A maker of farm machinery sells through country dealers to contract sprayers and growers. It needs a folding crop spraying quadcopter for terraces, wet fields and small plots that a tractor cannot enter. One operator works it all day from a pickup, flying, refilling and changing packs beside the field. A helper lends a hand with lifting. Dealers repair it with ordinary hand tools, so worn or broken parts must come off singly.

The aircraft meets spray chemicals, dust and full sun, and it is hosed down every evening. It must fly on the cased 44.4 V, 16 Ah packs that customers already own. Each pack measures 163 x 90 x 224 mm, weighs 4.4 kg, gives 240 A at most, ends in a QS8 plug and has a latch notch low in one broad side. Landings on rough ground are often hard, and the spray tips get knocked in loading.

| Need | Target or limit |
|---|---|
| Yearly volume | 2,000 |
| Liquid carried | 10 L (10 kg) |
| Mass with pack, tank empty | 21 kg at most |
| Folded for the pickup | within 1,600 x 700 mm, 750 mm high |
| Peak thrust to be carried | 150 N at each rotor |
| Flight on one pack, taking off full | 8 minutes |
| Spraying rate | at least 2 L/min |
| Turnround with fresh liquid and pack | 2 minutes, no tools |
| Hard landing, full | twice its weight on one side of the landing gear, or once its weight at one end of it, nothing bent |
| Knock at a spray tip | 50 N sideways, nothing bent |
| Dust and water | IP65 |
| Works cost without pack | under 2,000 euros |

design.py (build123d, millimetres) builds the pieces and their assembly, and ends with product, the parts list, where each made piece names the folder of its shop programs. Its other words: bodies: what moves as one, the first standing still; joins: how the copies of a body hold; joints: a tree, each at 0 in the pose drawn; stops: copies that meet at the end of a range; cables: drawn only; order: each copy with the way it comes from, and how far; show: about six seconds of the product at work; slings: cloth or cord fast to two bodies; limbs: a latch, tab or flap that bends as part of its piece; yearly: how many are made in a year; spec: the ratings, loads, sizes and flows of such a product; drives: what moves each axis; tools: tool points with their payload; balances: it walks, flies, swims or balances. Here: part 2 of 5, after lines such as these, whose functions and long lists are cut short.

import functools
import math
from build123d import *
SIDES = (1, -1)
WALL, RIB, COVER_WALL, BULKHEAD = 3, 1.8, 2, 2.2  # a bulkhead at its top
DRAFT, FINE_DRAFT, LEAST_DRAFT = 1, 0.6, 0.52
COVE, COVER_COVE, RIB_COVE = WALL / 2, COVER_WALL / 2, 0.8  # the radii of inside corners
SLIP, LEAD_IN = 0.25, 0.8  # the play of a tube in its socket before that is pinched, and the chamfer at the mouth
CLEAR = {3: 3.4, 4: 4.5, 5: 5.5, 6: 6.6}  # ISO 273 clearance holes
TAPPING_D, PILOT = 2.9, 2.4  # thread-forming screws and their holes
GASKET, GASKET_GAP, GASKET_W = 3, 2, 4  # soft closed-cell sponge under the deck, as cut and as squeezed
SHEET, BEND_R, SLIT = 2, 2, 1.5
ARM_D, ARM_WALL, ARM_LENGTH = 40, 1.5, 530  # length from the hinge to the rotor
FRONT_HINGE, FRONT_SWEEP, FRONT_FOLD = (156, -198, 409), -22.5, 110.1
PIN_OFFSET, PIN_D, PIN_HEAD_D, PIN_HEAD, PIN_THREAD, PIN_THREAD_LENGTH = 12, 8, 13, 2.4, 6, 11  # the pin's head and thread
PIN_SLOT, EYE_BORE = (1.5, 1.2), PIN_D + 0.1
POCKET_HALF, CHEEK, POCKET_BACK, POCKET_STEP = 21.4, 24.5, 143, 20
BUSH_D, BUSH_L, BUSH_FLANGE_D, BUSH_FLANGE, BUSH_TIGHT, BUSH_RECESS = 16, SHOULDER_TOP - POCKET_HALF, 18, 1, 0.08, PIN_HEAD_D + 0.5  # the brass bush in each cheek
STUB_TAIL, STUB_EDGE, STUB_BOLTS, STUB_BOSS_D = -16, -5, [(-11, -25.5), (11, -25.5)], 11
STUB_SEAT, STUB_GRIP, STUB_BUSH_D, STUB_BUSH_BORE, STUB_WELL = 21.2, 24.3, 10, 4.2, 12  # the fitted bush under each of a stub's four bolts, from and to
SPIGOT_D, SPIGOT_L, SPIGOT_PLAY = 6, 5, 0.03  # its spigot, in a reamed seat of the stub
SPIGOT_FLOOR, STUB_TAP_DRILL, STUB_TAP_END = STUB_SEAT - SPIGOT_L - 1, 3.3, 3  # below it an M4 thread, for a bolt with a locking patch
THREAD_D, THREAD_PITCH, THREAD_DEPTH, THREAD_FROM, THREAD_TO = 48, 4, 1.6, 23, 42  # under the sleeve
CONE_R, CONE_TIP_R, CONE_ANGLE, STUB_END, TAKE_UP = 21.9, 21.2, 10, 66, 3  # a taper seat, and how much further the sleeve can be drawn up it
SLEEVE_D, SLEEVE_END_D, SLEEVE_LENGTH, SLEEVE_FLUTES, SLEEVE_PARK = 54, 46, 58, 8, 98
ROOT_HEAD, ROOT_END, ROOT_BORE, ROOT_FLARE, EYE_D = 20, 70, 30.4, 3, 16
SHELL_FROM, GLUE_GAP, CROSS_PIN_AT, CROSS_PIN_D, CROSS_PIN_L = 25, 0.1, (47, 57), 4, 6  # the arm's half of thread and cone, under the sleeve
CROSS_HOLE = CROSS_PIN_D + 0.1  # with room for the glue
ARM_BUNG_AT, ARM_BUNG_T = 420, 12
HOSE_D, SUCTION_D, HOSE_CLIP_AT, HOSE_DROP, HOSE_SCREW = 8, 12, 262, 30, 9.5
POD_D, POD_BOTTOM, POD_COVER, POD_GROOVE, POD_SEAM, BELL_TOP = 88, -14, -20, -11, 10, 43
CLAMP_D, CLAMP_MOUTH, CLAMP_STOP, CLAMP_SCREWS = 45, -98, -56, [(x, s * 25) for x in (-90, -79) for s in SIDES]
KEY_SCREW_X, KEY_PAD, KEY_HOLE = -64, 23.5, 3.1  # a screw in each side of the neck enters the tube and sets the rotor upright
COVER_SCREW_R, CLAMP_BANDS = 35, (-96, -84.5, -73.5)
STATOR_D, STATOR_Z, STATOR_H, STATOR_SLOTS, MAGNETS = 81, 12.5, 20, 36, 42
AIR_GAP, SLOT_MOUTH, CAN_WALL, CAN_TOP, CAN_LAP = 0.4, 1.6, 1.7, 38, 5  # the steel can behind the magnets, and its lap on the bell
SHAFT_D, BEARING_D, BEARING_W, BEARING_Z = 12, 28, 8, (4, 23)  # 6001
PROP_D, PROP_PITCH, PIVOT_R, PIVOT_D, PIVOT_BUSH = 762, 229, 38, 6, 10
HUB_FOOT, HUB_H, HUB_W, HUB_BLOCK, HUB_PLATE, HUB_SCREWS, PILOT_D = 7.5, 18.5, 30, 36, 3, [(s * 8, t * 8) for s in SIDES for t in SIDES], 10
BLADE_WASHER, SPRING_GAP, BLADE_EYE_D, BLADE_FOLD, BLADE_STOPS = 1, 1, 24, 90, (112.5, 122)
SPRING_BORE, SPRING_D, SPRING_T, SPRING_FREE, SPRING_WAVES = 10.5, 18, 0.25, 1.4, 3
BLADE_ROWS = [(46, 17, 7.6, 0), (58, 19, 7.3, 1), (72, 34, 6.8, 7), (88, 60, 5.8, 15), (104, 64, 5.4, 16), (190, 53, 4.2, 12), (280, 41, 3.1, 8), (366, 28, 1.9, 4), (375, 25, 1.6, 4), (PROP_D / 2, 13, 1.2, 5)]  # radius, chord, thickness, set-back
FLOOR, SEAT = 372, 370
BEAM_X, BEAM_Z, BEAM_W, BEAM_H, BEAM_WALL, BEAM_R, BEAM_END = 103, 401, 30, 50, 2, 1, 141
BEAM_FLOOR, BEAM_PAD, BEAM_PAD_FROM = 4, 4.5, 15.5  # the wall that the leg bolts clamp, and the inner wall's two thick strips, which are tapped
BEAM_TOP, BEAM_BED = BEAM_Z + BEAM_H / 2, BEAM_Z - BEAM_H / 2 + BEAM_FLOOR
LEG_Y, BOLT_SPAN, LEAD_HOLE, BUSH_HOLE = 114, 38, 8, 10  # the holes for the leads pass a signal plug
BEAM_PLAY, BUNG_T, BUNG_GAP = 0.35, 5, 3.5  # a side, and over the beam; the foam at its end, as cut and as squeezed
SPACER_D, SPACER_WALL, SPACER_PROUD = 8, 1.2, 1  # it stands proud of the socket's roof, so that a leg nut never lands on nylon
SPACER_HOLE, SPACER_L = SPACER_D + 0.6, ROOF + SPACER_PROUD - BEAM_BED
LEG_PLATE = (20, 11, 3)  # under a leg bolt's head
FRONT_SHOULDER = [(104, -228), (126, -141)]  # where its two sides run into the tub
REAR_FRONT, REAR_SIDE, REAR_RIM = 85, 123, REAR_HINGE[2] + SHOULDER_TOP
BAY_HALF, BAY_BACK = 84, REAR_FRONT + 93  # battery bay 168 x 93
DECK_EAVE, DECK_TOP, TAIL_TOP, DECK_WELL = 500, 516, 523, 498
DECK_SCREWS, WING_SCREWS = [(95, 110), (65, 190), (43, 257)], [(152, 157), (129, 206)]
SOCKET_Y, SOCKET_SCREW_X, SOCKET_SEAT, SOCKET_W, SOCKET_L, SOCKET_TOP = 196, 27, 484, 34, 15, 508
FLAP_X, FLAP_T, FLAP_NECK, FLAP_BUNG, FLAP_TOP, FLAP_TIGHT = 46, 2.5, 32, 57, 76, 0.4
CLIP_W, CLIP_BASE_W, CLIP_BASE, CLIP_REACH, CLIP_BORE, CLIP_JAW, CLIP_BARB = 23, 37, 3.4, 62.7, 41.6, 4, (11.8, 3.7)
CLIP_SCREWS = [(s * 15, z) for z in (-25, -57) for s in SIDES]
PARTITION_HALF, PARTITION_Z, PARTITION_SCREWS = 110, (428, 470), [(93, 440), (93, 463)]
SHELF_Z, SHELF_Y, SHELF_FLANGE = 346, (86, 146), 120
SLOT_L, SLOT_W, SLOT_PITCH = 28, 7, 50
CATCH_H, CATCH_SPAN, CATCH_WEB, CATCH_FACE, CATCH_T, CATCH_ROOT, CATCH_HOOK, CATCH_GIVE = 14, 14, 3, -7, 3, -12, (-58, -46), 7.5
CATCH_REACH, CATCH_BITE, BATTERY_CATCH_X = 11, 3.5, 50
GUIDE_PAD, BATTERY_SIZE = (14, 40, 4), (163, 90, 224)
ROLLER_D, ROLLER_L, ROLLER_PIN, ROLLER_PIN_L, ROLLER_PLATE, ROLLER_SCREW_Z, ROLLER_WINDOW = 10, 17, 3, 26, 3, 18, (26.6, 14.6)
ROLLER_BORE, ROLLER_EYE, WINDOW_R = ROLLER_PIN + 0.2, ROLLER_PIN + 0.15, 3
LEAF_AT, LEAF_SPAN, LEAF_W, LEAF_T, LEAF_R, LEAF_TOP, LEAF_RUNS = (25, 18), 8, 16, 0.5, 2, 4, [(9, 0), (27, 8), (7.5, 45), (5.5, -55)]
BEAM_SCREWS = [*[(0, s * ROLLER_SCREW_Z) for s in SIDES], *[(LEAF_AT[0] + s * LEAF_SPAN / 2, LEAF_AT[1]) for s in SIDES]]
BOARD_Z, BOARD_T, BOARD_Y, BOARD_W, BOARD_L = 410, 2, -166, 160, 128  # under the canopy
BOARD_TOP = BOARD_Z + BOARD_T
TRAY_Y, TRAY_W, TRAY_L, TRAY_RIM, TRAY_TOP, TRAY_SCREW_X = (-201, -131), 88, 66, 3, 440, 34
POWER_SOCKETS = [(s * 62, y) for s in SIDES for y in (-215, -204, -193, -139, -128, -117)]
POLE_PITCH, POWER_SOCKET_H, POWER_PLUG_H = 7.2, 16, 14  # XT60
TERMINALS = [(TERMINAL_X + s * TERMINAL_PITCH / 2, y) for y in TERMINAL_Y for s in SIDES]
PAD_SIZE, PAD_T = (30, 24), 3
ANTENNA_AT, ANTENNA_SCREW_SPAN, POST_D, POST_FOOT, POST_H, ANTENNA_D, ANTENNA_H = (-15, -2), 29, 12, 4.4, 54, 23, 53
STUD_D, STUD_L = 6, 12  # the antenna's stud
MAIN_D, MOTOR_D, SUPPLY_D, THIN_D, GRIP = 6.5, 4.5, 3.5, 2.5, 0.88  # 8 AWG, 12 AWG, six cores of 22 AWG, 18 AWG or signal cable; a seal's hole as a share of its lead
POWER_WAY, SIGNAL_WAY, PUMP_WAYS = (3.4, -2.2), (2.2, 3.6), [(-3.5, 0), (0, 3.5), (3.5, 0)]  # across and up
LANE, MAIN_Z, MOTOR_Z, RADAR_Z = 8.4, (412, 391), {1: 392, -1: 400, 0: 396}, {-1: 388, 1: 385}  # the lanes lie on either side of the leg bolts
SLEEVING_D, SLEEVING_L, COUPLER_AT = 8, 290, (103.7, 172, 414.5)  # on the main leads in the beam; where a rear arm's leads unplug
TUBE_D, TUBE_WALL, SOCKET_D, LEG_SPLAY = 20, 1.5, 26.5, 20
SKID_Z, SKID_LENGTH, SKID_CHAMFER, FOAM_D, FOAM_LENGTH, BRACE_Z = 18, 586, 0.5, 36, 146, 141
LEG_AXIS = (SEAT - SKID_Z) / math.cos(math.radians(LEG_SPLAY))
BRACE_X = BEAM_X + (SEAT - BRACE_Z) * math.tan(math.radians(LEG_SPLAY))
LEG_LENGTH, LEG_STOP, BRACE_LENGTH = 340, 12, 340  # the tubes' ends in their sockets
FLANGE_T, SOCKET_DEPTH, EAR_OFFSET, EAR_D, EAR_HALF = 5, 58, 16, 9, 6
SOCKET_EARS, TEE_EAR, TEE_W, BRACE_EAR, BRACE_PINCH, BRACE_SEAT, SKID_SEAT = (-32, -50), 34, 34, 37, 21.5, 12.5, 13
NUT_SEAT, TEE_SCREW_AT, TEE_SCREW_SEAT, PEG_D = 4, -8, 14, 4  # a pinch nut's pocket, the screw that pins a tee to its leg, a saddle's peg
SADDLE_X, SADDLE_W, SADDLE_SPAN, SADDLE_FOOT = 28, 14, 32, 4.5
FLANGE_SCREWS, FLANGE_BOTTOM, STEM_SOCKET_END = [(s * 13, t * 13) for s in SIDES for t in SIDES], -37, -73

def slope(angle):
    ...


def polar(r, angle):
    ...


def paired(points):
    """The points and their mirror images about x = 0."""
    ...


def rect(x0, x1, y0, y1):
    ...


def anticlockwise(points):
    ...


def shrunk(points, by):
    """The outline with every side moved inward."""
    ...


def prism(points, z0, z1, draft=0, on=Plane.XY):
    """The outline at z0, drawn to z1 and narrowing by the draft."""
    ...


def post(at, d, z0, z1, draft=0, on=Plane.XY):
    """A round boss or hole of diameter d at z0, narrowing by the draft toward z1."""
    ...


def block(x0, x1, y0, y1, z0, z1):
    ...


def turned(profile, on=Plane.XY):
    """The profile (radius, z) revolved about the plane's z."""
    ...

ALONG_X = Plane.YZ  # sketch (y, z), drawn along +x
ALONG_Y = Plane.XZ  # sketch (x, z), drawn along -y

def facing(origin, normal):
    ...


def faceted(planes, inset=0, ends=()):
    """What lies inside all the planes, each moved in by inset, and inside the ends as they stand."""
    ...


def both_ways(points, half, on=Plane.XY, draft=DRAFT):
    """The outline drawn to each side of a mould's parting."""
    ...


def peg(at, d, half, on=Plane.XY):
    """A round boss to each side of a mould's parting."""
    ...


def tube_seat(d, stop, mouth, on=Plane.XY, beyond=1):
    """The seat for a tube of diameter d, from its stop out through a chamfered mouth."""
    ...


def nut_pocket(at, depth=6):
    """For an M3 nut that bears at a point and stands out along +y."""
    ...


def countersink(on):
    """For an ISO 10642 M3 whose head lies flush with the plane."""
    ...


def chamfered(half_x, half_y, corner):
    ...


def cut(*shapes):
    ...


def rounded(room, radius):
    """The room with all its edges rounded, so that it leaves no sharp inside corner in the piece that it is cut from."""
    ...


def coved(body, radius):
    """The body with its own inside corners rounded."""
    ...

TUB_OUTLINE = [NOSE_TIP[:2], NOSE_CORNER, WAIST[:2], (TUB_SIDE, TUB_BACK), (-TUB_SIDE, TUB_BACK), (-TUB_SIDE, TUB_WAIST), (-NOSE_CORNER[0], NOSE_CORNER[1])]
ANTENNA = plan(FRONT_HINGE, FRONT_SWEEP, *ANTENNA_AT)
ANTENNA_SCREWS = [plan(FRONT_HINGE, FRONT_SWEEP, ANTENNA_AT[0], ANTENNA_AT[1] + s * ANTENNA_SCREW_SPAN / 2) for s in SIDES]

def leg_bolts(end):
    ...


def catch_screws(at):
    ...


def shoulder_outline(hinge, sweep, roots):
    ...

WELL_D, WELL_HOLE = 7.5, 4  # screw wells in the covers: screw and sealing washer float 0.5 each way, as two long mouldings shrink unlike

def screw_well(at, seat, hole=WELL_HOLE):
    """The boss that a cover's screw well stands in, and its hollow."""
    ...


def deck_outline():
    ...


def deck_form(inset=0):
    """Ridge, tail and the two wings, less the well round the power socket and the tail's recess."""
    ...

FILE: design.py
def make_rear_deck():
    wells = [screw_well(p, REAR_RIM) for p in paired(DECK_SCREWS + WING_SCREWS)]
    with BuildPart() as deck:
        add(coved(deck_form(), COVER_COVE))
        cut(deck_form(COVER_WALL + COVER_COVE).solid().offset_3d([], COVER_COVE))
        within = deck_form(1).fuse(block(-200, 200, 0, 300, REAR_RIM - 1, REAR_RIM + GASKET_GAP))
        add([boss & within for boss, _ in wells])
        cut(*[hollow for _, hollow in wells])
        with BuildSketch(Plane.XY.offset(DECK_WELL + 1)), Locations((0, SOCKET_Y)):
            RectangleRounded(SOCKET_W + 0.6, SOCKET_L + 0.6, 4)
        extrude(amount=-5, mode=Mode.SUBTRACT)
    return deck.part


def deck_gasket_face():
    # A band under the deck's edge, located by eyes round six of its screw wells
    with BuildSketch() as face:
        Polygon(*anticlockwise(deck_outline()), align=None)
        Polygon(*shrunk(deck_outline(), GASKET_W), align=None, mode=Mode.SUBTRACT)
        with Locations(*paired([WING_SCREWS[0], *DECK_SCREWS[:2]])):
            Circle(9)
            Circle(WELL_D / 2 + 1.6, mode=Mode.SUBTRACT)
    return face.sketch


def make_deck_gasket():
    with BuildPart() as gasket:
        extrude(Pos(0, 0, REAR_RIM - (GASKET - GASKET_GAP) / 2) * deck_gasket_face(), amount=GASKET, dir=(0, 0, 1))
    return gasket.part


def shoulder_cover_face():
    outline = shoulder_outline(FRONT_HINGE, FRONT_SWEEP, FRONT_SHOULDER)
    with BuildSketch() as face:
        Polygon(*anticlockwise(outline), align=None)
        Polygon(*shrunk(TUB_OUTLINE, -0.6), align=None, mode=Mode.SUBTRACT)
        with Locations(ANTENNA):
            Circle(3.5, mode=Mode.SUBTRACT)
        with Locations(*ANTENNA_SCREWS):
            Circle(CLEAR[3] / 2, mode=Mode.SUBTRACT)
    return face.sketch


def make_shoulder_cover():
    with BuildPart() as cover:
        extrude(shoulder_cover_face(), amount=SHEET, dir=(0, 0, 1))
    return cover.part


def beam_section():
    inner, pad, outer = BEAM_WALL - BEAM_W / 2, BEAM_PAD - BEAM_W / 2, BEAM_W / 2 - BEAM_WALL
    floor, roof, step = BEAM_FLOOR - BEAM_H / 2, BEAM_H / 2 - BEAM_WALL, BEAM_PAD_FROM
    with BuildSketch() as section:
        Rectangle(BEAM_W, BEAM_H)
        Polygon((pad, floor), (outer, floor), (outer, roof), (pad, roof), (pad, step), (inner, step), (inner, -step), (pad, -step), align=None, mode=Mode.SUBTRACT)
        fillet(section.vertices(), BEAM_R)
    return section.sketch


def make_side_beam():
    """The left beam, about its own middle."""
    with BuildPart() as beam:
        extrude(ALONG_Y * beam_section(), amount=BEAM_END, both=True)
        cut(*[post((0, y), d, 0, s * BEAM_H) for end in SIDES for _, y in leg_bolts(end) for s, d in ((1, SPACER_D + 0.2), (-1, CLEAR[5]))])
        cut(*[post((0, end * LEG_Y), BUSH_HOLE, 0, -BEAM_H) for end in SIDES])
        with BuildSketch(Plane.YZ):
            RectangleRounded(*ROLLER_WINDOW, WINDOW_R)
            with Locations(*BEAM_SCREWS):
                Circle(3 / 2)  # M3
        extrude(amount=-BEAM_W, mode=Mode.SUBTRACT)
    return beam.part


def make_beam_spacer():
    # Stands on the beam's floor and carries the nut's pull down to it, so that a leg bolt clamps beam, land and leg socket together, whatever their sizes
    return ring(SPACER_D - 2 * SPACER_WALL, SPACER_D, SPACER_L)


def leg_plate_face():
    with BuildSketch() as face:
        RectangleRounded(*LEG_PLATE[:2], 2)
        Circle(CLEAR[5] / 2, mode=Mode.SUBTRACT)
    return face.sketch


def make_leg_plate():
    # Spreads a leg bolt's 2.5 kN (2.5 N m) over the socket's flange, at 13 MPa
    with BuildPart() as plate:
        extrude(leg_plate_face(), amount=LEG_PLATE[2])
    return plate.part


def beam_bung(main, radars):
    # Squeezed between the end of a side beam and its socket, it seals outside and inside of the beam. A slit along each lane lets plugs and lugs through
    ways = [*((-LANE, z, SLEEVING_D) for z in MAIN_Z * main), *((LANE, z, MOTOR_D if pole else THIN_D) for pole, z in MOTOR_Z.items()), *((LANE, RADAR_Z[end], THIN_D) for end in radars)]
    with BuildPart() as bung:
        Box(BEAM_W, BUNG_T, BEAM_H)
        cut(*[post((x, z - BEAM_Z), d * GRIP, -BUNG_T, BUNG_T, on=ALONG_Y) for x, z, d in ways])
        with Locations(*{(x, 0) for x, _, _ in ways}):
            Box(0.1, BUNG_T, BEAM_H - 12, mode=Mode.SUBTRACT)
    return bung.part


def make_lead_sleeve():
    return ring(MAIN_D + 0.3, SLEEVING_D, SLEEVING_L)


def make_front_left_bung():
    return beam_bung(True, [-1])


def make_rear_left_bung():
    return beam_bung(True, [])


def make_front_right_bung():
    return beam_bung(False, SIDES)


def make_rear_right_bung():
    return beam_bung(False, [])


def partition_face():
    low, high = PARTITION_Z
    with BuildSketch() as face:
        with Locations((0, (low + high) / 2)):
            RectangleRounded(2 * PARTITION_HALF, high - low, 3)
            with GridLocations(SLOT_PITCH, 18, 3, 2):
                SlotOverall(SLOT_L, SLOT_W, mode=Mode.SUBTRACT)
        with Locations(*paired(PARTITION_SCREWS)):
            Circle(CLEAR[3] / 2, mode=Mode.SUBTRACT)
    return face.sketch


def make_partition():
    with BuildPart() as partition:
        extrude(partition_face(), amount=SHEET)
    return partition.part


def shelf_slots():
    with BuildSketch() as slots:
        with Locations((0, sum(SHELF_Y) / 2)), GridLocations(SLOT_PITCH, 19, 3, 3):
            SlotOverall(SLOT_L, SLOT_W)
    return slots.sketch


SHELF_SIDE = BAY_HALF + SHEET  # outside of its two upright webs


def make_battery_shelf():
    with BuildPart() as shelf:
        with BuildSketch(Plane.XZ.offset(-SHELF_Y[1])) as section:
            Polygon((0, SHELF_Z), (SHELF_SIDE, SHELF_Z), (SHELF_SIDE, SEAT), (SHELF_FLANGE, SEAT), (SHELF_FLANGE, FLOOR), (BAY_HALF, FLOOR), (BAY_HALF, SHELF_Z + SHEET), (0, SHELF_Z + SHEET), align=None)
            for corners, radius in ((((SHELF_SIDE, SHELF_Z), (BAY_HALF, FLOOR)), BEND_R + SHEET), (((SHELF_SIDE, SEAT), (BAY_HALF, SHELF_Z + SHEET)), BEND_R)):
                fillet([v for v in section.vertices() if (round(v.X, 3), round(v.Y, 3)) in corners], radius)
        extrude(amount=SHELF_Y[1] - SHELF_Y[0])
        cut(*[post(p, CLEAR[5], SEAT, FLOOR) for p in leg_bolts(1)], post((BEAM_X, LEG_Y), BUSH_HOLE, SEAT, FLOOR))
        mirror(about=Plane.YZ)
        extrude(shelf_slots(), amount=SHELF_Z + SHEET, mode=Mode.SUBTRACT)
    return shelf.part


CATCH_TAB = [(CATCH_HOOK[0] + 1, CATCH_FACE), (CATCH_HOOK[0] + 1, CATCH_FACE + CATCH_T), (-61, CATCH_FACE + CATCH_T), (-73, 7), (-75, 4.8), (-62, CATCH_FACE)]


def make_catch():
    # A leaf on edge. The battery pushes the hook's slope aside on its way down, with 12 N; a finger on the tab frees it
    tip, half, foot, back = -CATCH_REACH - CATCH_BITE, CATCH_SPAN / 2 + 5, -CATCH_H, CATCH_FACE + CATCH_T
    nuts = [(math.copysign(CATCH_SPAN / 2, x) + x, y) for x, y in (polar(3.3, a) for a in range(0, 360, 60))]
    with BuildPart() as catch:
        add(prism([(half, -5.5), (half, 5.5), (-half, 5.5), (-half, back + 1.5), (-half - 3, back), (-half - 3, CATCH_FACE), (-half, CATCH_FACE), (3 - half, -5.5)], foot, 0, FINE_DRAFT))
        add([prism(outline, foot, -0.5, FINE_DRAFT) for outline in (rect(CATCH_HOOK[0], CATCH_ROOT, CATCH_FACE, back), CATCH_TAB)])
        add(prism([(tip, foot), (CATCH_FACE + 1, foot), (CATCH_FACE + 1, -1), (tip + 0.1, foot + 2)], *CATCH_HOOK, on=ALONG_X) & prism(rect(*CATCH_HOOK, -20, 0), foot, 0, DRAFT))
        cut(prism(nuts, -CATCH_WEB, foot, -DRAFT), *[post(p, CLEAR[3], foot, 0) for p in catch_screws((0, 0))])
        cut(prism(rect(CATCH_HOOK[0] + 3, CATCH_HOOK[1] - 3, CATCH_FACE - 3, CATCH_FACE), 0, foot + 2.5, DRAFT))  # cores the hook
    return catch.part


def leaf_corners():
    """The middle line of a tank catch, as (x, z) from its screws; x points into the beam."""
    corners = [Vector(-LEAF_T / 2, LEAF_TOP)]
    for length, lean in LEAF_RUNS:
        corners.append(corners[-1] + Vector(polar(length, -90 - lean)))
    return corners


def make_tank_catch():
    # Its nose presses the tank down onto the beams by a 45 degree flank. The two let go at 45 N, so that the handle draws the tank out and can never raise the 160 N of the aircraft
    with BuildPart() as leaf:
        with BuildSketch(ALONG_Y):
            with BuildLine():
                FilletPolyline(*leaf_corners(), radius=LEAF_R + LEAF_T / 2)
            trace(line_width=LEAF_T)
        extrude(amount=LEAF_W / 2, both=True)
        cut(*[post((s * LEAF_SPAN / 2, 0), CLEAR[3], 1, -1, on=ALONG_X) for s in SIDES])
    return leaf.part


def make_guide_pad():
    # Its upper end is cut on a slant, so that tank and battery ride over it
    w, l, t = GUIDE_PAD
    with BuildPart() as pad:
        add(prism([(-l / 2, 0), (l / 2, 0), (l / 2, 1), (l / 2 - 8, t), (-l / 2, t)], -w / 2, w / 2, on=ALONG_X))
    return pad.part


CLIP_WEB = [(CLIP_BASE - 1, -62), (15, -62), (23, -39), (36, -27), (51, -20.4), (41, 6), (20, -14), (CLIP_BASE - 1, -20)]
CLIP_PARTING = Plane((0, CLIP_W / 2, 0), x_dir=(1, 0, 0), z_dir=(0, -1, 0))  # the smooth side; the ribbed one faces -y


def make_parking_clip():
    """x out from the flank, y along the folded arm. The outer jaw gives 2.5 mm to let the tube past its barb, and holds the arm with about 35 N at the pod."""
    bore, outer, draft = CLIP_BORE / 2, CLIP_BORE / 2 + CLIP_JAW, CLIP_W * slope(FINE_DRAFT)
    jaws = CLIP_PARTING.shift_origin(CLIP_PARTING.from_local_coords((CLIP_REACH, 0)))
    with BuildPart() as clip:
        add(turned([(bore, 0), (outer, 0), (outer - draft, CLIP_W), (bore + draft, CLIP_W)], jaws) & block(0, CLIP_REACH, -50, 50, -50, 50))
        add(prism([(-0.5, bore + 0.02), (6, bore - 0.4), (CLIP_BARB[0], bore - CLIP_BARB[1]), (21, bore + 2.6), (19.2, bore + 5.8), (11, outer - 2.6), (5.5, outer - 0.6), (-0.5, outer - 0.03)], 0, CLIP_W, FINE_DRAFT, jaws))
        add(prism([(-0.5, 0.03 - outer), (8.5, 0.4 - outer), (17, -outer - 2), (18, -bore - 2.5), (9, 0.5 - bore), (-0.5, -bore - 0.02)], 0, CLIP_W, FINE_DRAFT, jaws))
        add(prism(CLIP_WEB, 0, CLIP_W, FINE_DRAFT, CLIP_PARTING).cut(post((0, 0), 2 * outer - 1, -1, CLIP_W + 1, on=jaws)))
        add(prism(rect(-1, CLIP_BASE + 0.3, -63, -19), 0, CLIP_W, FINE_DRAFT, CLIP_PARTING) & block(0, 10, -50, 50, -70, 0))
        hollows = [[(CLIP_BASE, -59.8), (13.4, -59.8), (17.2, -49), (CLIP_BASE, -49)], [(CLIP_BASE, -47), (17.9, -47), (21.2, -37.5), (CLIP_BASE, -37.5)], [(CLIP_BASE, -35.5), (22.6, -35.5), (20.5, -16.3), (CLIP_BASE, -22)],
                   [(24.4, -34.6), (34.8, -25.2), (46.5, -19.9), (41.5, -12.8), (22.5, -15.2)], [(24.6, -12.9), (40.4, -10.8), (38.2, 0.2)]]
        cut(*[rounded(prism(shrunk(h, -2 * slope(FINE_DRAFT)), CLIP_W + 2, 2.5, FINE_DRAFT, CLIP_PARTING), COVER_COVE) for h in hollows])
        add([block(0, CLIP_BASE, s * CLIP_W / 2, s * CLIP_BASE_W / 2, -62.6, -19.4) for s in SIDES])
        cut(*[post(p, CLEAR[3], -1, CLIP_BASE + 1, on=ALONG_X) for p in CLIP_SCREWS])
    return clip.part


ROLLER_CUP, CUP_WALL = (ROLLER_L + 1, ROLLER_D + 1.2), 1.4

def make_roller_bracket():
    """About the roller's axis (y); x points into the beam, whose window keeps the pin in. A cup shuts the roller off from the leads.
    The tank presses it onto the beam, so its two screws are only nipped, to 0.3 N m."""
    length, d = ROLLER_CUP
    cup = lambda grow: post((0, 0), d + 2 * grow, -20, 20, on=ALONG_Y) & prism(rect(-length / 2 - grow, length / 2 + grow, -10, 10), 0, 10, DRAFT, ALONG_X)
    with BuildPart() as bracket:
        with BuildSketch(Plane.YZ):
            RectangleRounded(ROLLER_PIN_L, 44, 4)
        extrude(amount=-ROLLER_PLATE)
        add([cup(CUP_WALL), post((0, 0), 7, -ROLLER_PIN_L / 2, ROLLER_PIN_L / 2, on=ALONG_Y)])
        cut(cup(0), prism(rect(-length / 2, length / 2, -d / 2, d / 2), 0, -5, -DRAFT, ALONG_X), post((0, 0), ROLLER_EYE, -20, 20, on=ALONG_Y))
        cut(*[countersink(Plane((-ROLLER_PLATE, 0, s * ROLLER_SCREW_Z), z_dir=(-1, 0, 0))) for s in SIDES])
    return bracket.part


def make_roller():
    with BuildPart() as roller:
        Cylinder(ROLLER_D / 2, ROLLER_L)
        chamfer(roller.edges().filter_by(GeomType.CIRCLE), 0.5)
        Hole(ROLLER_BORE / 2)
    return roller.part


def make_socket_flap():
    """Rubber seal round the power socket, with the flap that shuts it when the battery is out: bent over, its bung is pressed into the socket's mouth."""
    face, wide = FLAP_X - FLAP_T, FLAP_NECK + 6
    with BuildPart() as flap:
        with BuildSketch():
            RectangleRounded(SOCKET_W + 9, SOCKET_L + 8, 6)
            Polygon(*rect(0, FLAP_X, -7, 7), align=None)
            RectangleRounded(SOCKET_W, SOCKET_L, 4, mode=Mode.SUBTRACT)
        extrude(amount=FLAP_T)
        add(prism([(-7, 0), (7, 0), (7, FLAP_NECK), (10, wide), (10, FLAP_TOP), (-10, FLAP_TOP), (-10, wide), (-7, FLAP_NECK)], face, FLAP_X, on=ALONG_X))
        with BuildSketch(Plane.YZ.offset(face)), Locations((0, FLAP_BUNG)):
            RectangleRounded(SOCKET_L - 4 + FLAP_TIGHT, SOCKET_W - 4 + FLAP_TIGHT, 3)
        extrude(amount=-3)
        chamfer(flap.faces().filter_by(Plane.YZ).filter_by_position(Axis.X, face - 3.1, face - 2.9).edges(), LEAD_IN)
        add([post((FLAP_X - 0.4, FLAP_TOP - drop), 1.4, -7, 7, on=ALONG_Y) for drop in (3, 5.5, 8)])  # grip ribs
    return flap.part


def tray_form(inset=0):
    """Carried on below its rim."""
    return rounded(prism(shrunk(chamfered(TRAY_W / 2, TRAY_L / 2, 7), inset), -1, TRAY_TOP - BOARD_TOP - inset, DRAFT), COVER_COVE + COVER_WALL - inset)


def make_tray():
    """A lid over half of the board, standing on two screw wells; a module is taped on top."""
    with BuildPart() as tray:
        add(tray_form() & block(-50, 50, -50, 50, TRAY_RIM, 50))
        cut(tray_form(COVER_WALL))
        for s in SIDES:
            boss, hollow = screw_well((s * TRAY_SCREW_X, 0), 0, CLEAR[3])
            add(boss & block(-50, 50, -50, 50, 0, TRAY_TOP - BOARD_TOP - 1))
            cut(hollow)
    return tray.part


def make_distribution_board():
    with BuildPart() as board:
        with BuildSketch():
            Rectangle(BOARD_W, BOARD_L)
            with Locations(*[(s * TRAY_SCREW_X, y - BOARD_Y) for s in SIDES for y in TRAY_Y]):
                Circle(1.6, mode=Mode.SUBTRACT)
            with Locations(*[(x, y - BOARD_Y) for x, y in POWER_SOCKETS]), GridLocations(POLE_PITCH, 0, 2, 1):
                Circle(2.25, mode=Mode.SUBTRACT)
            with Locations(*[(x, y - BOARD_Y) for x, y in TERMINALS]):
                Circle(2.65, mode=Mode.SUBTRACT)
                with GridLocations(4.4, 4.4, 3, 3):
                    Circle(0.9, mode=Mode.SUBTRACT)
        extrude(amount=BOARD_T)
    return board.part


def make_damping_pad():
    with BuildPart() as pad:
        with BuildSketch():
            RectangleRounded(*PAD_SIZE, 3)
        extrude(amount=PAD_T)
    return pad.part


def make_antenna_post(drilled=True):
    """Its oval foot lies along y; the antenna screws into its top, and the coaxial lead runs down the bore."""
    with BuildPart() as stem:
        with BuildSketch():
            SlotOverall(ANTENNA_SCREW_SPAN + 10, POST_D + 3, rotation=90)
        extrude(amount=POST_FOOT)
        add(post((0, 0), POST_D + 0.8, POST_FOOT, POST_H, FINE_DRAFT))
        cut(post((0, 0), 5.7, 0, POST_H, FINE_DRAFT), *[post((0, s * ANTENNA_SCREW_SPAN / 2), CLEAR[3], 0, POST_FOOT) for s in SIDES])
        if drilled:
            cut(post((0, 0), STUD_D, POST_H, POST_H - STUD_L - 3), post((0, 0), STUD_D - 1, POST_H, POST_H - STUD_L - 7))
    return stem.part


# ---------------------------------------------------------------- arms and propellers


def pocket_half(u):
    return POCKET_HALF + u * slope(FINE_DRAFT)


def thread_groove(root_r, crest_r, root_w, turns):
    """A 60 degree groove, swept from the +x side through a part of a turn or a whole one."""
    mouth = root_w / 2 + abs(crest_r - root_r) * slope(30)
    section = Wire.make_polygon([(crest_r, 0, -mouth), (root_r, 0, -root_w / 2), (root_r, 0, root_w / 2), (crest_r, 0, mouth)])
    return Solid.sweep(Face(section), Edge.make_helix(THREAD_PITCH, THREAD_PITCH * turns, THREAD_D / 2), is_frenet=True)


def on_cone(r):
    """Where along the arm the taper seat has this radius."""
    return STUB_END - (r - CONE_TIP_R) / slope(CONE_ANGLE)


def lock_half(side, start):
    """The lock's thread and cone on one side of the tube: the stub's (-1) or the arm's (1). start: the profile's points before the thread."""
    cradle, major = start[0][0], THREAD_D / 2
    groove = Rot(0, 0, -90 * side) * thread_groove(major - THREAD_DEPTH, major + 0.2, 1.1, 0.5)
    shell = turned([*start, (major, THREAD_TO - 1), (CONE_R, THREAD_TO), (CONE_R, on_cone(CONE_R)), (CONE_TIP_R, STUB_END), (cradle + 0.3, STUB_END), (cradle, STUB_END - 1)], ALONG_X)
    return shell.cut(*[ALONG_X.location * Pos(0, 0, THREAD_FROM + (k + (side - 1) / 4) * THREAD_PITCH) * groove for k in range(6)]) & block(-40, 80, side * 40, -side * STUB_EDGE, -40, 40)


def make_hinge_stub(drilled=True):
    """A die-cast half shell in the arm's frame: wedge tail with two bolt bosses, coarse thread, and the cone that the sleeve draws tight.
    The bosses are cored, then reamed and tapped from both ends in a jig that takes it by its thread."""
    cradle = ARM_D / 2 + 0.05
    with BuildPart() as stub:
        add(lock_half(-1, [(cradle, STUB_TAIL), (cradle + WALL, STUB_TAIL), (cradle + WALL, THREAD_FROM - 1), (THREAD_D / 2, THREAD_FROM)]))
        add([*[peg(b, STUB_BOSS_D, STUB_SEAT) for b in STUB_BOLTS], block(STUB_BOLTS[0][0], STUB_BOLTS[1][0], STUB_BOLTS[0][1] - STUB_BOSS_D / 2, -22, -1.8, 1.8)])
        for s in SIDES:
            cut(faceted([facing((0, 0, s * POCKET_HALF), (slope(FINE_DRAFT), 0, -s)), facing((THREAD_FROM - 0.6, 0, 0), (1, 0, 0))]))
        for b in STUB_BOLTS:
            for s in SIDES:
                if drilled:
                    cut(post(b, SPIGOT_D, s * STUB_SEAT, s * SPIGOT_FLOOR), post(b, 4, s * SPIGOT_FLOOR, s * STUB_TAP_END), post(b, STUB_TAP_DRILL, s * SPIGOT_FLOOR, 0))
                else:
                    cut(post(b, SPIGOT_D - 1, s * (SPIGOT_FLOOR + 1), s * 30, -FINE_DRAFT), post(b, STUB_TAP_DRILL - 0.5, 0, s * 30, -FINE_DRAFT))
    return stub.part


def make_stub_bush():
    # From its shoulder outward. Pressed into a cheek, it dowels the stub in step with the arm's half of the thread, and the bolt's preload passes it, not the nylon
    r, spigot, bore, length = (STUB_BUSH_D + BUSH_TIGHT) / 2, (SPIGOT_D - SPIGOT_PLAY) / 2, STUB_BUSH_BORE / 2, STUB_GRIP - STUB_SEAT
    with BuildPart() as bush:
        with BuildSketch(Plane.XZ):
            Polygon((bore, -SPIGOT_L), (spigot - 0.4, -SPIGOT_L), (spigot, 0.4 - SPIGOT_L), (spigot, 0), (r - 0.3, 0), (r, 0.3), (r, length), (bore, length), align=None)
        revolve(axis=Axis.Z)
    return bush.part


def cross_holes(d=CROSS_HOLE):
    """Through one wall only, so that the bore stays free for the leads."""
    return [post((u, 0), d, 0, -30, on=ALONG_Y) for u in CROSS_PIN_AT]


def make_lock_shell():
    # Bonded and pinned to the tube, it makes up thread and cone opposite the stub, so that the sleeve runs square
    cradle, root = ARM_D / 2 + GLUE_GAP, THREAD_D / 2 - THREAD_DEPTH - 0.2
    with BuildPart() as shell:
        add(lock_half(1, [(cradle, SHELL_FROM), (root, SHELL_FROM), (THREAD_D / 2, SHELL_FROM + 2)]))
        cut(*cross_holes())
    return shell.part


def make_hinge_bush():
    # From a cheek's inner face outward; the pin's head or its washer lies in the recess
    r, flange, floor = (BUSH_D + BUSH_TIGHT) / 2, BUSH_L - BUSH_FLANGE, CHEEK - POCKET_HALF
    with BuildPart() as bush:
        with BuildSketch(Plane.XZ):
            Polygon((EYE_BORE / 2, 0), (r - 0.5, 0), (r, 0.5), (r, flange), (BUSH_FLANGE_D / 2, flange), (BUSH_FLANGE_D / 2, BUSH_L), (BUSH_RECESS / 2, BUSH_L), (BUSH_RECESS / 2, floor), (EYE_BORE / 2, floor), align=None)
        revolve(axis=Axis.Z)
    return bush.part


def root_flare():
    """Rounds the bore's mouth beside the eye."""
    r, f = ROOT_BORE / 2 + ROOT_FLARE * slope(FINE_DRAFT), ROOT_FLARE
    corners = [ALONG_X.from_local_coords((x, 0, u)) for x, u in ((r, f), (0, f), (0, 0), (r + f, 0))]
    arc = Edge.make_tangent_arc(corners[0], (-1, 0, 0), corners[3])
    return Solid.revolve(Face(Wire([*Wire.make_polygon(corners, close=False).edges(), arc])), 360, Axis.X) & block(-1, f, -30, PIN_OFFSET - EYE_D / 2 - 0.5, -30, 30)


def make_arm_root(drilled=True):
    """Plug and hinge eye, bonded and pinned into the tube; the motor's leads run through beside the eye."""
    spigot, eye_half = ARM_D / 2 - ARM_WALL - 0.05, pocket_half(-EYE_D / 2) - 0.15
    with BuildPart() as root:
        add(turned([(ROOT_BORE / 2, 0), (ARM_D / 2 - 0.5, 0), (ARM_D / 2, 0.5), (ARM_D / 2, ROOT_HEAD), (spigot, ROOT_HEAD), (spigot, ROOT_END - 1), (spigot - 0.6, ROOT_END), (ROOT_BORE / 2 + ROOT_END * slope(FINE_DRAFT), ROOT_END)], ALONG_X))
        add(peg((0, PIN_OFFSET), EYE_D, eye_half))
        cut(root_flare())
        if drilled:
            cut(post((0, PIN_OFFSET), EYE_BORE, -30, 30), *cross_holes())
    return root.part


def make_arm_tube():
    with BuildPart() as tube:
        add(turned(rect(ARM_D / 2 - ARM_WALL, ARM_D / 2, ROOT_HEAD, ARM_LENGTH + CLAMP_STOP), ALONG_X))
        cut(*cross_holes(), post((ARM_LENGTH + KEY_SCREW_X, 0), KEY_HOLE, -30, 30, on=ALONG_Y))
    return tube.part


def make_arm_bung():
    # Grips the leads before the pod and keeps water from it; slit, and cut oversize
    with BuildPart() as bung:
        add(post((0, 0), ARM_D - 2 * ARM_WALL + 1, 0, ARM_BUNG_T, on=ALONG_X))
        cut(*[post((v, z), d * GRIP, 0, ARM_BUNG_T, on=ALONG_X) for v, z, d in (*paired([(*POWER_WAY, MOTOR_D)]), (0, SIGNAL_WAY[1], THIN_D))], block(0, ARM_BUNG_T, -0.05, 0.05, 0, -ARM_D))
    return bung.part


NUT_MINOR, NUT_MAJOR, NUT_ROOT, NUT_RELIEF = THREAD_D / 2 - THREAD_DEPTH + 0.15, THREAD_D / 2 + 0.15, 1.4, (17, 23)  # the root's width lets the two halves of the thread lie 0.5 out of step


def make_lock_sleeve(threaded=True):
    """Along z from its mouth: 48 x 4 thread, its relief, then the cone that closes the stub on the tube."""
    relief_end, cone_end, r, collar, wide = NUT_RELIEF[1], STUB_END + TAKE_UP - THREAD_FROM, SLEEVE_D / 2, ARM_D / 2 + 0.15, CONE_R + 0.18
    with BuildPart() as sleeve:
        with BuildSketch(Plane.XZ):
            Polygon((NUT_MAJOR + 0.3, 0), (r + 0.4, 0), (r, 34), (SLEEVE_END_D / 2, SLEEVE_LENGTH), (collar + 0.5, SLEEVE_LENGTH), (collar, SLEEVE_LENGTH - 0.5), (collar + 0.15, cone_end),
                    (CONE_TIP_R - TAKE_UP * slope(CONE_ANGLE), cone_end), (wide, on_cone(wide) - THREAD_FROM), (NUT_MINOR - 0.3, relief_end), *([(NUT_MINOR, relief_end), (NUT_MINOR, 2)] if threaded else [(NUT_MINOR - 0.05, 2)]), align=None)
        revolve(axis=Axis.Z)
        with PolarLocations(0, SLEEVE_FLUTES):
            cut(prism([(r - 0.5, 4), (r + 2, 4), (r + 2, 48), (r - 1.4, 48)], -6, 6, on=ALONG_Y))
        if threaded:
            groove = thread_groove(NUT_MAJOR, NUT_MINOR - 0.2, NUT_ROOT, 1)
            cut(turned(rect(0, NUT_MAJOR + 0.05, *NUT_RELIEF)))
            for k in range(-1, 5):
                cut(Pos(0, 0, k * THREAD_PITCH - 1) * groove)
    return sleeve.part


PIN_SHANK = 2 * CHEEK - 0.2


def make_hinge_pin():
    """Origin under the head. The shank ends just inside the lower cheek, so that the nut nips the cheeks."""
    shank, r, t = PIN_SHANK, PIN_D / 2, PIN_THREAD / 2
    with BuildPart() as pin:
        with BuildSketch(Plane.XZ):
            Polygon((0, PIN_HEAD), (0, -shank - PIN_THREAD_LENGTH), (t - 0.7, -shank - PIN_THREAD_LENGTH), (t, -shank - PIN_THREAD_LENGTH + 0.7), (t, -shank - 2), (t - 0.7, -shank - 2), (t - 0.7, -shank), (r - 0.4, -shank), (r, -shank + 0.4),
                    (r, 0), (PIN_HEAD_D / 2, 0), (PIN_HEAD_D / 2, PIN_HEAD), align=None)
        revolve(axis=Axis.Z)
        with Locations((0, 0, PIN_HEAD)):
            Box(PIN_HEAD_D + 1, PIN_SLOT[0], 2 * PIN_SLOT[1], mode=Mode.SUBTRACT)
    return pin.part


def hose_clip(bore, reach):
    """A slit band along z that carries a hose at x = reach; a bolt beyond the hose draws it shut."""
    with BuildPart() as clip:
        with BuildSketch():
            Circle(bore / 2 + 2)
            with Locations((reach, 0)):
                Circle(HOSE_D / 2 + 2.2)
            Polygon(*rect(0, reach + 13, -3.5, 3.5), align=None)
            with Locations((reach, 0)):
                Circle(HOSE_D / 2 + 0.2, mode=Mode.SUBTRACT)
            Polygon(*rect(0, reach + 14, -SLIT / 2, SLIT / 2), align=None, mode=Mode.SUBTRACT)
        extrude(amount=3.5, both=True)
        cut(*[tube_seat(bore, 0, s * 3.5) for s in SIDES], post((reach + HOSE_SCREW, 0), CLEAR[3], -5, 5, on=ALONG_Y))
    return clip.part


def make_hose_clip():
    return hose_clip(ARM_D, HOSE_DROP)


def hub_face():
    """The outline of hub and hub plate: an eye round each blade pivot, tapering from the middle."""
    with BuildSketch() as face:
        Polygon(*[(s * x, t * y) for s, t in ((1, -1), (1, 1), (-1, 1), (-1, -1)) for x, y in ((PIVOT_R, 11), (HUB_BLOCK / 2, HUB_W / 2))[:: s * t]], align=None)
        with Locations((PIVOT_R, 0), (-PIVOT_R, 0)):
            Circle(11)
    return face.sketch


def make_propeller_hub():
    with BuildPart() as hub:
        extrude(hub_face(), amount=HUB_FOOT)
        Box(HUB_BLOCK, HUB_W, HUB_H, align=(Align.CENTER, Align.CENTER, Align.MIN))
        cut(post((0, 0), PILOT_D, 0, HUB_H), *[post(p, CLEAR[4], 0, HUB_H) for p in HUB_SCREWS], *[post((s * PIVOT_R, 0), PIVOT_D, 0, HUB_H) for s in SIDES])
    return hub.part


def hub_plate_face():
    with BuildSketch() as face:
        add(hub_face())
        for places, d in ((HUB_SCREWS, CLEAR[4]), ([(PIVOT_R, 0), (-PIVOT_R, 0)], CLEAR[PIVOT_D]), ([(0, 0)], 8)):
            with Locations(*places):
                Circle(d / 2, mode=Mode.SUBTRACT)
    return face.sketch


def make_hub_plate():
    with BuildPart() as plate:
        extrude(hub_plate_face(), amount=HUB_PLATE)
    return plate.part


BLADE_EYE = HUB_H - HUB_FOOT - 2 * BLADE_WASHER - SPRING_GAP


def blade_section(r, hand):
    """The aerofoil at a radius, from the rows on either side; toward the root it becomes an untwisted oval."""
    before, after = next((a, b) for a, b in zip(BLADE_ROWS, BLADE_ROWS[1:]) if r <= b[0] + 1e-6)
    chord, thick, setback = (u + (v - u) * (r - before[0]) / (after[0] - before[0]) for u, v in zip(before[1:], after[1:]))
    foil = min(1, (r - BLADE_ROWS[0][0]) / 42)
    twist = min(math.atan(PROP_PITCH / (2 * math.pi * r)), math.radians(17)) * foil
    points = []
    for k in range(16):
        along, up = polar(1, k * 22.5)
        y, z = chord / 2 * along - setback, thick / 2 * up * (1 + 0.5 * foil * along) + 0.03 * foil * chord * (1 - along * along)
        points.append((r - PIVOT_R, hand * (y * math.cos(twist) - z * math.sin(twist)), y * math.sin(twist) + z * math.cos(twist) + foil * setback * math.sin(twist) / 2))
    return Wire([Edge.make_spline(points, periodic=True, parameters=list(range(17)))])


def blade(hand):
    """About its pivot, pointing along +x. Hand 1 turns anticlockwise seen from above."""
    root, tip, steps = BLADE_ROWS[0][0], BLADE_ROWS[-1][0], 44
    with BuildPart() as part:
        add(Solid.make_loft([blade_section(root + (tip - root) * k / steps, hand) for k in range(steps + 1)]))
        Cylinder(BLADE_EYE_D / 2, BLADE_EYE)
        Hole((PIVOT_BUSH + 0.15) / 2)
    return part.part


def make_blade_washer():
    return ring(PIVOT_BUSH + 0.2, 20, BLADE_WASHER)


def make_blade_spring():
    """A wave washer, drawn at its free height; squeezed by 0.4 it presses with about 60 N."""
    def section(angle):
        z = (SPRING_FREE - SPRING_T) / 2 * (1 - polar(1, SPRING_WAVES * angle)[0])
        return Wire.make_polygon([(*polar(r, angle), z + up) for r, up in rect(SPRING_BORE / 2, SPRING_D / 2, 0, SPRING_T)])

    with BuildPart() as spring, PolarLocations(0, SPRING_WAVES):
        add(Solid.make_loft([section(k * 30 / SPRING_WAVES) for k in range(13)]))
    return spring.part


def make_pivot_bush():
    # The pivot screw clamps it solid between hub and plate; it carries the blade's pull, 2.1 kN at full speed
    return ring(PIVOT_D + 0.2, PIVOT_BUSH, HUB_H - HUB_FOOT)


def make_ccw_blade():
    return blade(1)


def make_cw_blade():
    return blade(-1)


# The motor pod is sold as a unit: an 81 x 20 outrunner on a base that holds its speed controller, lamp and tube clamp.


COVER_SCREWS = [polar(COVER_SCREW_R, a) for a in range(45, 360, 90)]
COVER_SEAT, CONTROLLER_Z = POD_COVER + 3, (-11, -9.4)


def pod_neck():
    neck = post((0, 0), CLAMP_D, CLAMP_MOUTH, -30, on=ALONG_X)
    return neck.cut(post((0, 0), POD_D + 6, POD_SEAM, 40), post((0, 0), POD_D + 1, POD_BOTTOM, -40))


def make_motor_base():
    r = POD_D / 2
    with BuildPart() as base:
        add(pod_neck())
        add([post((0, 0), CLAMP_D + 1.6, x - 1, x + 1, on=ALONG_X) for x in CLAMP_BANDS])
        add(turned([(r - 3, POD_BOTTOM), (r, POD_BOTTOM), (r, POD_GROOVE - 0.5), (r - 0.8, POD_GROOVE - 0.5), (r - 0.8, POD_GROOVE + 0.5), (r, POD_GROOVE + 0.5), (r, POD_SEAM), (r - 2, POD_SEAM), (r - 2, 7), (17, 7), (17, BEARING_Z[1] + BEARING_W), (0, BEARING_Z[1] + BEARING_W), (0, 4), (r - 3, 4)]))
        add([*[post(p, 8, -7, 7) for p in CLAMP_SCREWS], block(-90, -79, -25, 25, -7, 7), block(-70, -50, -KEY_PAD, KEY_PAD, -9, 9)])
        cut(post((0, 0), 2 * r - 6, -30, 4), post((0, 0), 2 * r - 4, 7, 30).cut(post((0, 0), 34, 0, 40)), post((0, 0), BEARING_D - 3, 0, 40), *[post((0, 0), BEARING_D, z, z + BEARING_W) for z in BEARING_Z])
        cut(tube_seat(ARM_D - SLIP / 2, CLAMP_STOP, CLAMP_MOUTH, ALONG_X), post((KEY_SCREW_X, 0), 3, -30, 30, on=ALONG_Y), block(CLAMP_STOP - 1, -30, -13, 13, -10, 4), block(CLAMP_MOUTH - 1, -72, -40, 40, -SLIT / 2, SLIT / 2))
        cut(*[post(p, CLEAR[3], 0, 20) for p in CLAMP_SCREWS], *[post(p, 6, 7, 30) for p in CLAMP_SCREWS], *[post(p, 3, 0, -9) for p in CLAMP_SCREWS])
        add([post(p, 7, CONTROLLER_Z[1], 5) for p in COVER_SCREWS])
        cut(*[post(p, 3, CONTROLLER_Z[1], 0) for p in COVER_SCREWS])
        # small screw heads lie sunk in the lower seam
        with PolarLocations(r, 4, start_angle=45):
            cut(post((0, POD_GROOVE), 4.6, 1, -1.5, on=ALONG_X))
            add(post((0, POD_GROOVE), 3.6, -1.5, -0.2, 10, ALONG_X))
    return base.part


def make_motor_cover():
    r = POD_D / 2
    with BuildPart() as cover:
        add(turned([(0, POD_COVER - 2.5), (6.5, POD_COVER - 2.5), (7, POD_COVER - 2), (7, POD_COVER), (29, POD_COVER), (29.5, POD_COVER + 0.6), (r - 5, POD_COVER + 0.6), (r - 0.5, POD_BOTTOM - 2), (r - 0.5, POD_BOTTOM), (r - 3, POD_BOTTOM), (r - 7, POD_COVER + 2), (0, POD_COVER + 2)]))
        add([*[post(p, 7, POD_COVER + 1, CONTROLLER_Z[0]) for p in FLANGE_SCREWS], *[post(p, 9, POD_COVER + 1, CONTROLLER_Z[0]) for p in COVER_SCREWS]])
        cut(*[post(p, 3, POD_COVER, POD_COVER + 8) for p in FLANGE_SCREWS], *[post(p, CLEAR[3], POD_COVER, 0) for p in COVER_SCREWS], *[post(p, 6, POD_COVER, COVER_SEAT) for p in COVER_SCREWS])
    return cover.part


def make_speed_controller():
    # The 80 A board: six power transistors and two capacitors
    with BuildPart() as board:
        add(post((0, 0), POD_D - 6.4, *CONTROLLER_Z))
        cut(*[post(p, CLEAR[3], *CONTROLLER_Z) for p in COVER_SCREWS])
        with PolarLocations(23, 6, start_angle=-75, angular_range=180):
            add(block(-5, 5, -4, 4, -9.4, -7))
        add([post((s * 22, -4.6), 10, -19, -2, on=ALONG_X) for s in SIDES])
    return board.part


def make_navigation_lamp():
    with BuildPart() as lamp:
        with Locations((-48, 0, -20)):
            Box(19, 36, 14)
        fillet(lamp.edges().filter_by(Axis.Y).group_by(Axis.Z)[0], 5)
        cut(pod_neck(), post((0, 0), POD_D, POD_COVER - 0.5, 0), *[post((x, -27.3), 2, -20, 20, on=ALONG_Y) for x in (-51, -48, -45)])
    return lamp.part


def stator_slots(z0, z1):
    return [Rot(0, 0, k * 360 / STATOR_SLOTS) * prism([(30, -1.1), (39.3, -1.9), (39.3, 1.9), (30, 1.1)], z0, z1) for k in range(STATOR_SLOTS)]


def make_motor_stator():
    # Insulated 0.2 mm laminations, with five turns on each tooth, in delta
    with BuildPart() as stator:
        add(turned([(17, STATOR_Z), (STATOR_D / 2, STATOR_Z), (STATOR_D / 2, STATOR_Z + STATOR_H), (26, STATOR_Z + STATOR_H), (26, STATOR_Z + 12), (17, STATOR_Z + 12)]))
        cut(*stator_slots(0, 40))
        with PolarLocations(STATOR_D / 2, STATOR_SLOTS):
            cut(block(-2, 1, -SLOT_MOUTH / 2, SLOT_MOUTH / 2, 0, 40))
    return stator.part


def make_motor_winding():
    top = STATOR_Z + STATOR_H
    with BuildPart() as winding:
        add([turned(rect(29.5, 39.6, STATOR_Z - 3, STATOR_Z)), turned(rect(29.5, 39.6, top, top + 3)), *stator_slots(STATOR_Z, top)])
    return winding.part


def make_motor_bell():
    """Top, spigot for the can, propeller seat and shaft."""
    r, s, top = POD_D / 2, SHAFT_D / 2, BEARING_Z[1] + BEARING_W
    with BuildPart() as bell:
        add(turned([(0, BEARING_Z[0]), (s, BEARING_Z[0]), (s, top), (8, top), (8, top + 1), (15.5, top + 1), (17, BELL_TOP - 3), (r - 3, BELL_TOP - 3), (r - 3, CAN_TOP - CAN_LAP), (r - CAN_WALL, CAN_TOP - CAN_LAP), (r - CAN_WALL, CAN_TOP), (r, CAN_TOP),
                    (r, BELL_TOP - 3), (r - 3, BELL_TOP), (PILOT_D / 2 - 0.03, BELL_TOP), (PILOT_D / 2 - 0.03, BELL_TOP + 3.5), (PILOT_D / 2 - 0.5, BELL_TOP + 4), (0, BELL_TOP + 4)]))
        cut(*[post(p, 4, BELL_TOP, top + 2) for p in HUB_SCREWS], post((0, 0), 5, 0, BEARING_Z[0] + 10))
        with PolarLocations(30, 8, start_angle=22.5):
            cut(post((0, 0), 7, BELL_TOP - 4, BELL_TOP))  # cooling holes
    return bell.part


def make_motor_can():
    """Soft steel, flush with the bell: it closes the magnets' flux."""
    with BuildPart() as can:
        add(turned(rect(POD_D / 2 - CAN_WALL, POD_D / 2, POD_SEAM + 1, CAN_TOP)))
    return can.part


def make_motor_magnets():
    # N42SH
    r = POD_D / 2 - CAN_WALL
    with BuildPart() as magnets:
        add(turned(rect(STATOR_D / 2 + AIR_GAP, r, STATOR_Z, STATOR_Z + STATOR_H)))
        with PolarLocations(0, MAGNETS):
            cut(block(30, r - 0.5, -0.4, 0.4, 0, 40))
    return magnets.part


def make_shaft_retainer():
    with BuildPart() as retainer:
        add(turned([(0, -1.5), (3.5, -1.5), (3.5, 2), (8, 2), (8, BEARING_Z[0]), (2.5, BEARING_Z[0]), (2.5, BEARING_Z[0] + 8), (0, BEARING_Z[0] + 8)]))
    return retainer.part


def ring(bore, outside, height):
    with BuildPart() as part:
        add(turned(rect(bore / 2, outside / 2, 0, height)))
    return part.part


# ---------------------------------------------------------------- landing gear

LEG_TOP = LEG_AXIS - LEG_STOP - LEG_LENGTH  # along the leg, from the seat to the tube's upper end
BRACE_AT = (SEAT - BRACE_Z) / math.cos(math.radians(LEG_SPLAY))
LEAD_HOLE_AT = LEG_AXIS - LEG_STOP - BRACE_AT + 8  # above the brace's axis, so that the radar's lead passes over the tee's bolt
LEG_PIN_AT = LEG_AXIS - LEG_STOP - BRACE_AT + TEE_SCREW_AT
BRACE_STOP = BRACE_X - BRACE_LENGTH / 2
BRACE_BOLT_X = BRACE_X - BRACE_PINCH
SPLAYED = Plane(Rot(0, LEG_SPLAY, 0))  # the body's seat as the leg sees it, and the leg as a brace sees it


def ears(places, root):
    """Lugs for pinch screws along y, each tied back to the barrel by the step root."""
    lugs = [peg(p, EAR_D, EAR_HALF, ALONG_Y) for p in places]
    for p, (dx, dz) in zip(places, root):
        across = Vector(-dz, dx).normalized() * (EAR_D / 2 - 0.3)
        corners = [Vector(*p) + across, Vector(*p) - across, Vector(p[0] + dx, p[1] + dz) - across, Vector(p[0] + dx, p[1] + dz) + across]
        lugs.append(both_ways([(c.X, c.Y) for c in corners], EAR_HALF, ALONG_Y))
    return lugs


def pinch_holes(places):
    return [hole for x, z in places for hole in (post((x, z), CLEAR[3], -20, 20, on=ALONG_Y), nut_pocket((x, NUT_SEAT, z), EAR_HALF - NUT_SEAT + 3))]


SOCKET_PINCH = [(EAR_OFFSET, z) for z in SOCKET_EARS]
SKID_PINCH = [(s * EAR_OFFSET, TEE_EAR) for s in SIDES]
BRACE_PINCH_AT = [(BRACE_EAR, s * EAR_OFFSET) for s in SIDES]


def leg_socket_bores():
    """The seat for the leg with the hole through its ledge, the hollow above the ledge, and the slit."""
    seat = tube_seat(TUBE_D, -LEG_TOP, -SOCKET_DEPTH, beyond=40).fuse(post((0, 0), TUBE_D - 2 * TUBE_WALL, -LEG_TOP, WALL - LEG_TOP))
    return seat, post((0, 0), TUBE_D, WALL - LEG_TOP, 12, -DRAFT), block(0, 30, -SLIT / 2, SLIT / 2, -LEG_TOP - 2, -100)


def make_leg_socket(drilled=True):
    """z runs up the leg from the body's seat; x points outboard."""
    with BuildPart() as socket:
        add(post((0, 0), SOCKET_D, -SOCKET_DEPTH, 10))
        add([*ears(SOCKET_PINCH, [(-8, 0)] * 2), both_ways([(-11, -40), (-11, 0), (-16.5, 1)], 1.5, ALONG_Y)])
        add([both_ways([(s * 11.5, 4), (s * 9, 4), (s * 3, -26), (s * 5.5, -26)], SOCKET_D / 2 - 0.1, ALONG_Y) for s in SIDES])  # ribs in a V, fore and aft
        cut(SPLAYED.location * block(-50, 50, -50, 50, -1, 50))
        add(both_ways(rect(-BEAM_W / 2, BEAM_W / 2, -FLANGE_T - 0.15, 5), BOLT_SPAN / 2 + 7, Plane(SPLAYED.origin, x_dir=SPLAYED.x_dir, z_dir=(0, -1, 0)), FINE_DRAFT) & prism(chamfered(BEAM_W / 2 + 1, BOLT_SPAN / 2 + 8, 9), 0, -10, on=SPLAYED))
        cut(*leg_socket_bores(), *pinch_holes(SOCKET_PINCH))
        if drilled:
            cut(*[post((0, s * BOLT_SPAN / 2), CLEAR[5], 1, -FLANGE_T - 1, on=SPLAYED) for s in SIDES])
    return socket.part


FORE_AND_AFT = Rot(0, 0, 90)


def skid_tee_bore(top=100):
    return tube_seat(TUBE_D, LEG_STOP, TEE_EAR + 7, beyond=top).fuse(block(-SLIT / 2, SLIT / 2, -21, 21, 20, top))


def make_skid_tee():
    """The skid runs along y and the leg up z; the leg's pinch screws stand fore and aft, and a bolt along x pins the skid."""
    with BuildPart() as tee:
        add(post((0, 0), SOCKET_D + 0.5, -TEE_W, TEE_W, on=ALONG_Y) & both_ways(rect(-TEE_W / 2, TEE_W / 2, -20, 20), 20, ALONG_X))
        add([post((0, 0), SOCKET_D, 0, TEE_EAR + 7), *(FORE_AND_AFT * ear for ear in ears(SKID_PINCH, [(-8, 0), (8, 0)]))])
        cut(skid_tee_bore(), *[tube_seat(TUBE_D, 0, s * TEE_W / 2, ALONG_Y) for s in SIDES], post((0, 0), TUBE_D - 3, 0, 20), post((0, 0), CLEAR[3], -20, 20, on=ALONG_X), *(FORE_AND_AFT * hole for hole in pinch_holes(SKID_PINCH)))
        cut(*[post((0, 0), 7, s * SKID_SEAT, s * 20, on=ALONG_X) for s in SIDES])
    return tee.part


TEE_SCREW = tuple(SPLAYED.z_dir * TEE_SCREW_AT)[::2]


def brace_tee_bore():
    return tube_seat(TUBE_D, BRACE_STOP, BRACE_EAR + 6, ALONG_X, 60).fuse(post((0, 0), TUBE_D - 3, 0, 100, on=ALONG_X), block(0, 100, -SLIT / 2, SLIT / 2, -30, 30))

def make_brace_tee(drilled=True):
    """x runs along the brace toward the middle. One slit, pinched by three screws, grips both leg and brace; the middle one passes through the brace, and a fourth pins the leg."""
    with BuildPart() as tee:
        add([post((0, 0), SOCKET_D, -18, 18, on=SPLAYED), post((0, 0), SOCKET_D - 0.5, 0, BRACE_EAR + 6, on=ALONG_X), *ears(BRACE_PINCH_AT, [(-8, -8), (-8, 8)])])
        add([peg((BRACE_PINCH, 0), 10, BRACE_SEAT + 2, ALONG_Y), post(TEE_SCREW, 7, 0, TEE_SCREW_SEAT, DRAFT, ALONG_Y)])
        cut(*[tube_seat(TUBE_D, 40, -18, SPLAYED)] * drilled, brace_tee_bore(), *pinch_holes(BRACE_PINCH_AT), post((BRACE_PINCH, 0), CLEAR[3], -20, 20, on=ALONG_Y))
        cut(post((BRACE_PINCH, 0), 6.2, BRACE_SEAT, 20, -DRAFT, ALONG_Y), nut_pocket((BRACE_PINCH, BRACE_SEAT, 0)), post(TEE_SCREW, 3, 8.5, 20, on=ALONG_Y))
    return tee.part


def make_leg():
    """z runs up from its lower end; the radar's lead enters by the hole behind the brace."""
    with BuildPart() as leg:
        add(ring(TUBE_D - 2 * TUBE_WALL, TUBE_D, LEG_LENGTH))
        cut(post((0, LEAD_HOLE_AT), LEAD_HOLE, 0, -20, on=ALONG_X), post((0, LEG_PIN_AT), PILOT, 0, -20, on=ALONG_Y))
    return leg.part


def make_skid():
    with BuildPart() as skid:
        add(turned(rect(TUBE_D / 2 - TUBE_WALL, TUBE_D / 2, -SKID_LENGTH / 2, SKID_LENGTH / 2), ALONG_Y))
        chamfer(skid.edges().filter_by(GeomType.CIRCLE), SKID_CHAMFER)
        cut(*[post((s * LEG_Y, 0), CLEAR[3], -20, 20, on=ALONG_X) for s in SIDES])
    return skid.part


def make_brace():
    with BuildPart() as brace:
        add(turned(rect(TUBE_D / 2 - TUBE_WALL, TUBE_D / 2, -BRACE_LENGTH / 2, BRACE_LENGTH / 2), ALONG_X))
        cut(post((0, 0), BUSH_HOLE, 0, 20), *[post((s * SADDLE_X, 0), PEG_D + 0.1, 0, 20) for s in SIDES], *[post((s * BRACE_BOLT_X, 0), CLEAR[3], -20, 20, on=ALONG_Y) for s in SIDES])
    return brace.part


def make_lead_bush():
    # In the top of a brace
    r, top = BUSH_HOLE / 2, TUBE_D / 2
    with BuildPart() as bush:
        add(turned([(3.6, top - 3.3), (r, top - 3.3), (r, top), (r + 1.5, top), (r + 1, top + 1.5), (3.6, top + 1.5)]))
    return bush.part


def make_beam_bush():
    # Pushed up from the seat above a leg; it keeps a radar's lead off the edges of shelf and beam
    r, top = LEAD_HOLE / 2, BEAM_BED + 1 - SEAT
    with BuildPart() as bush:
        add(turned([(r - 1, -1), (r + 2.5, -1), (r + 2.5, 0), (r, 0), (r, top - 0.5), (r - 0.5, top), (r - 1, top)]))
    return bush.part
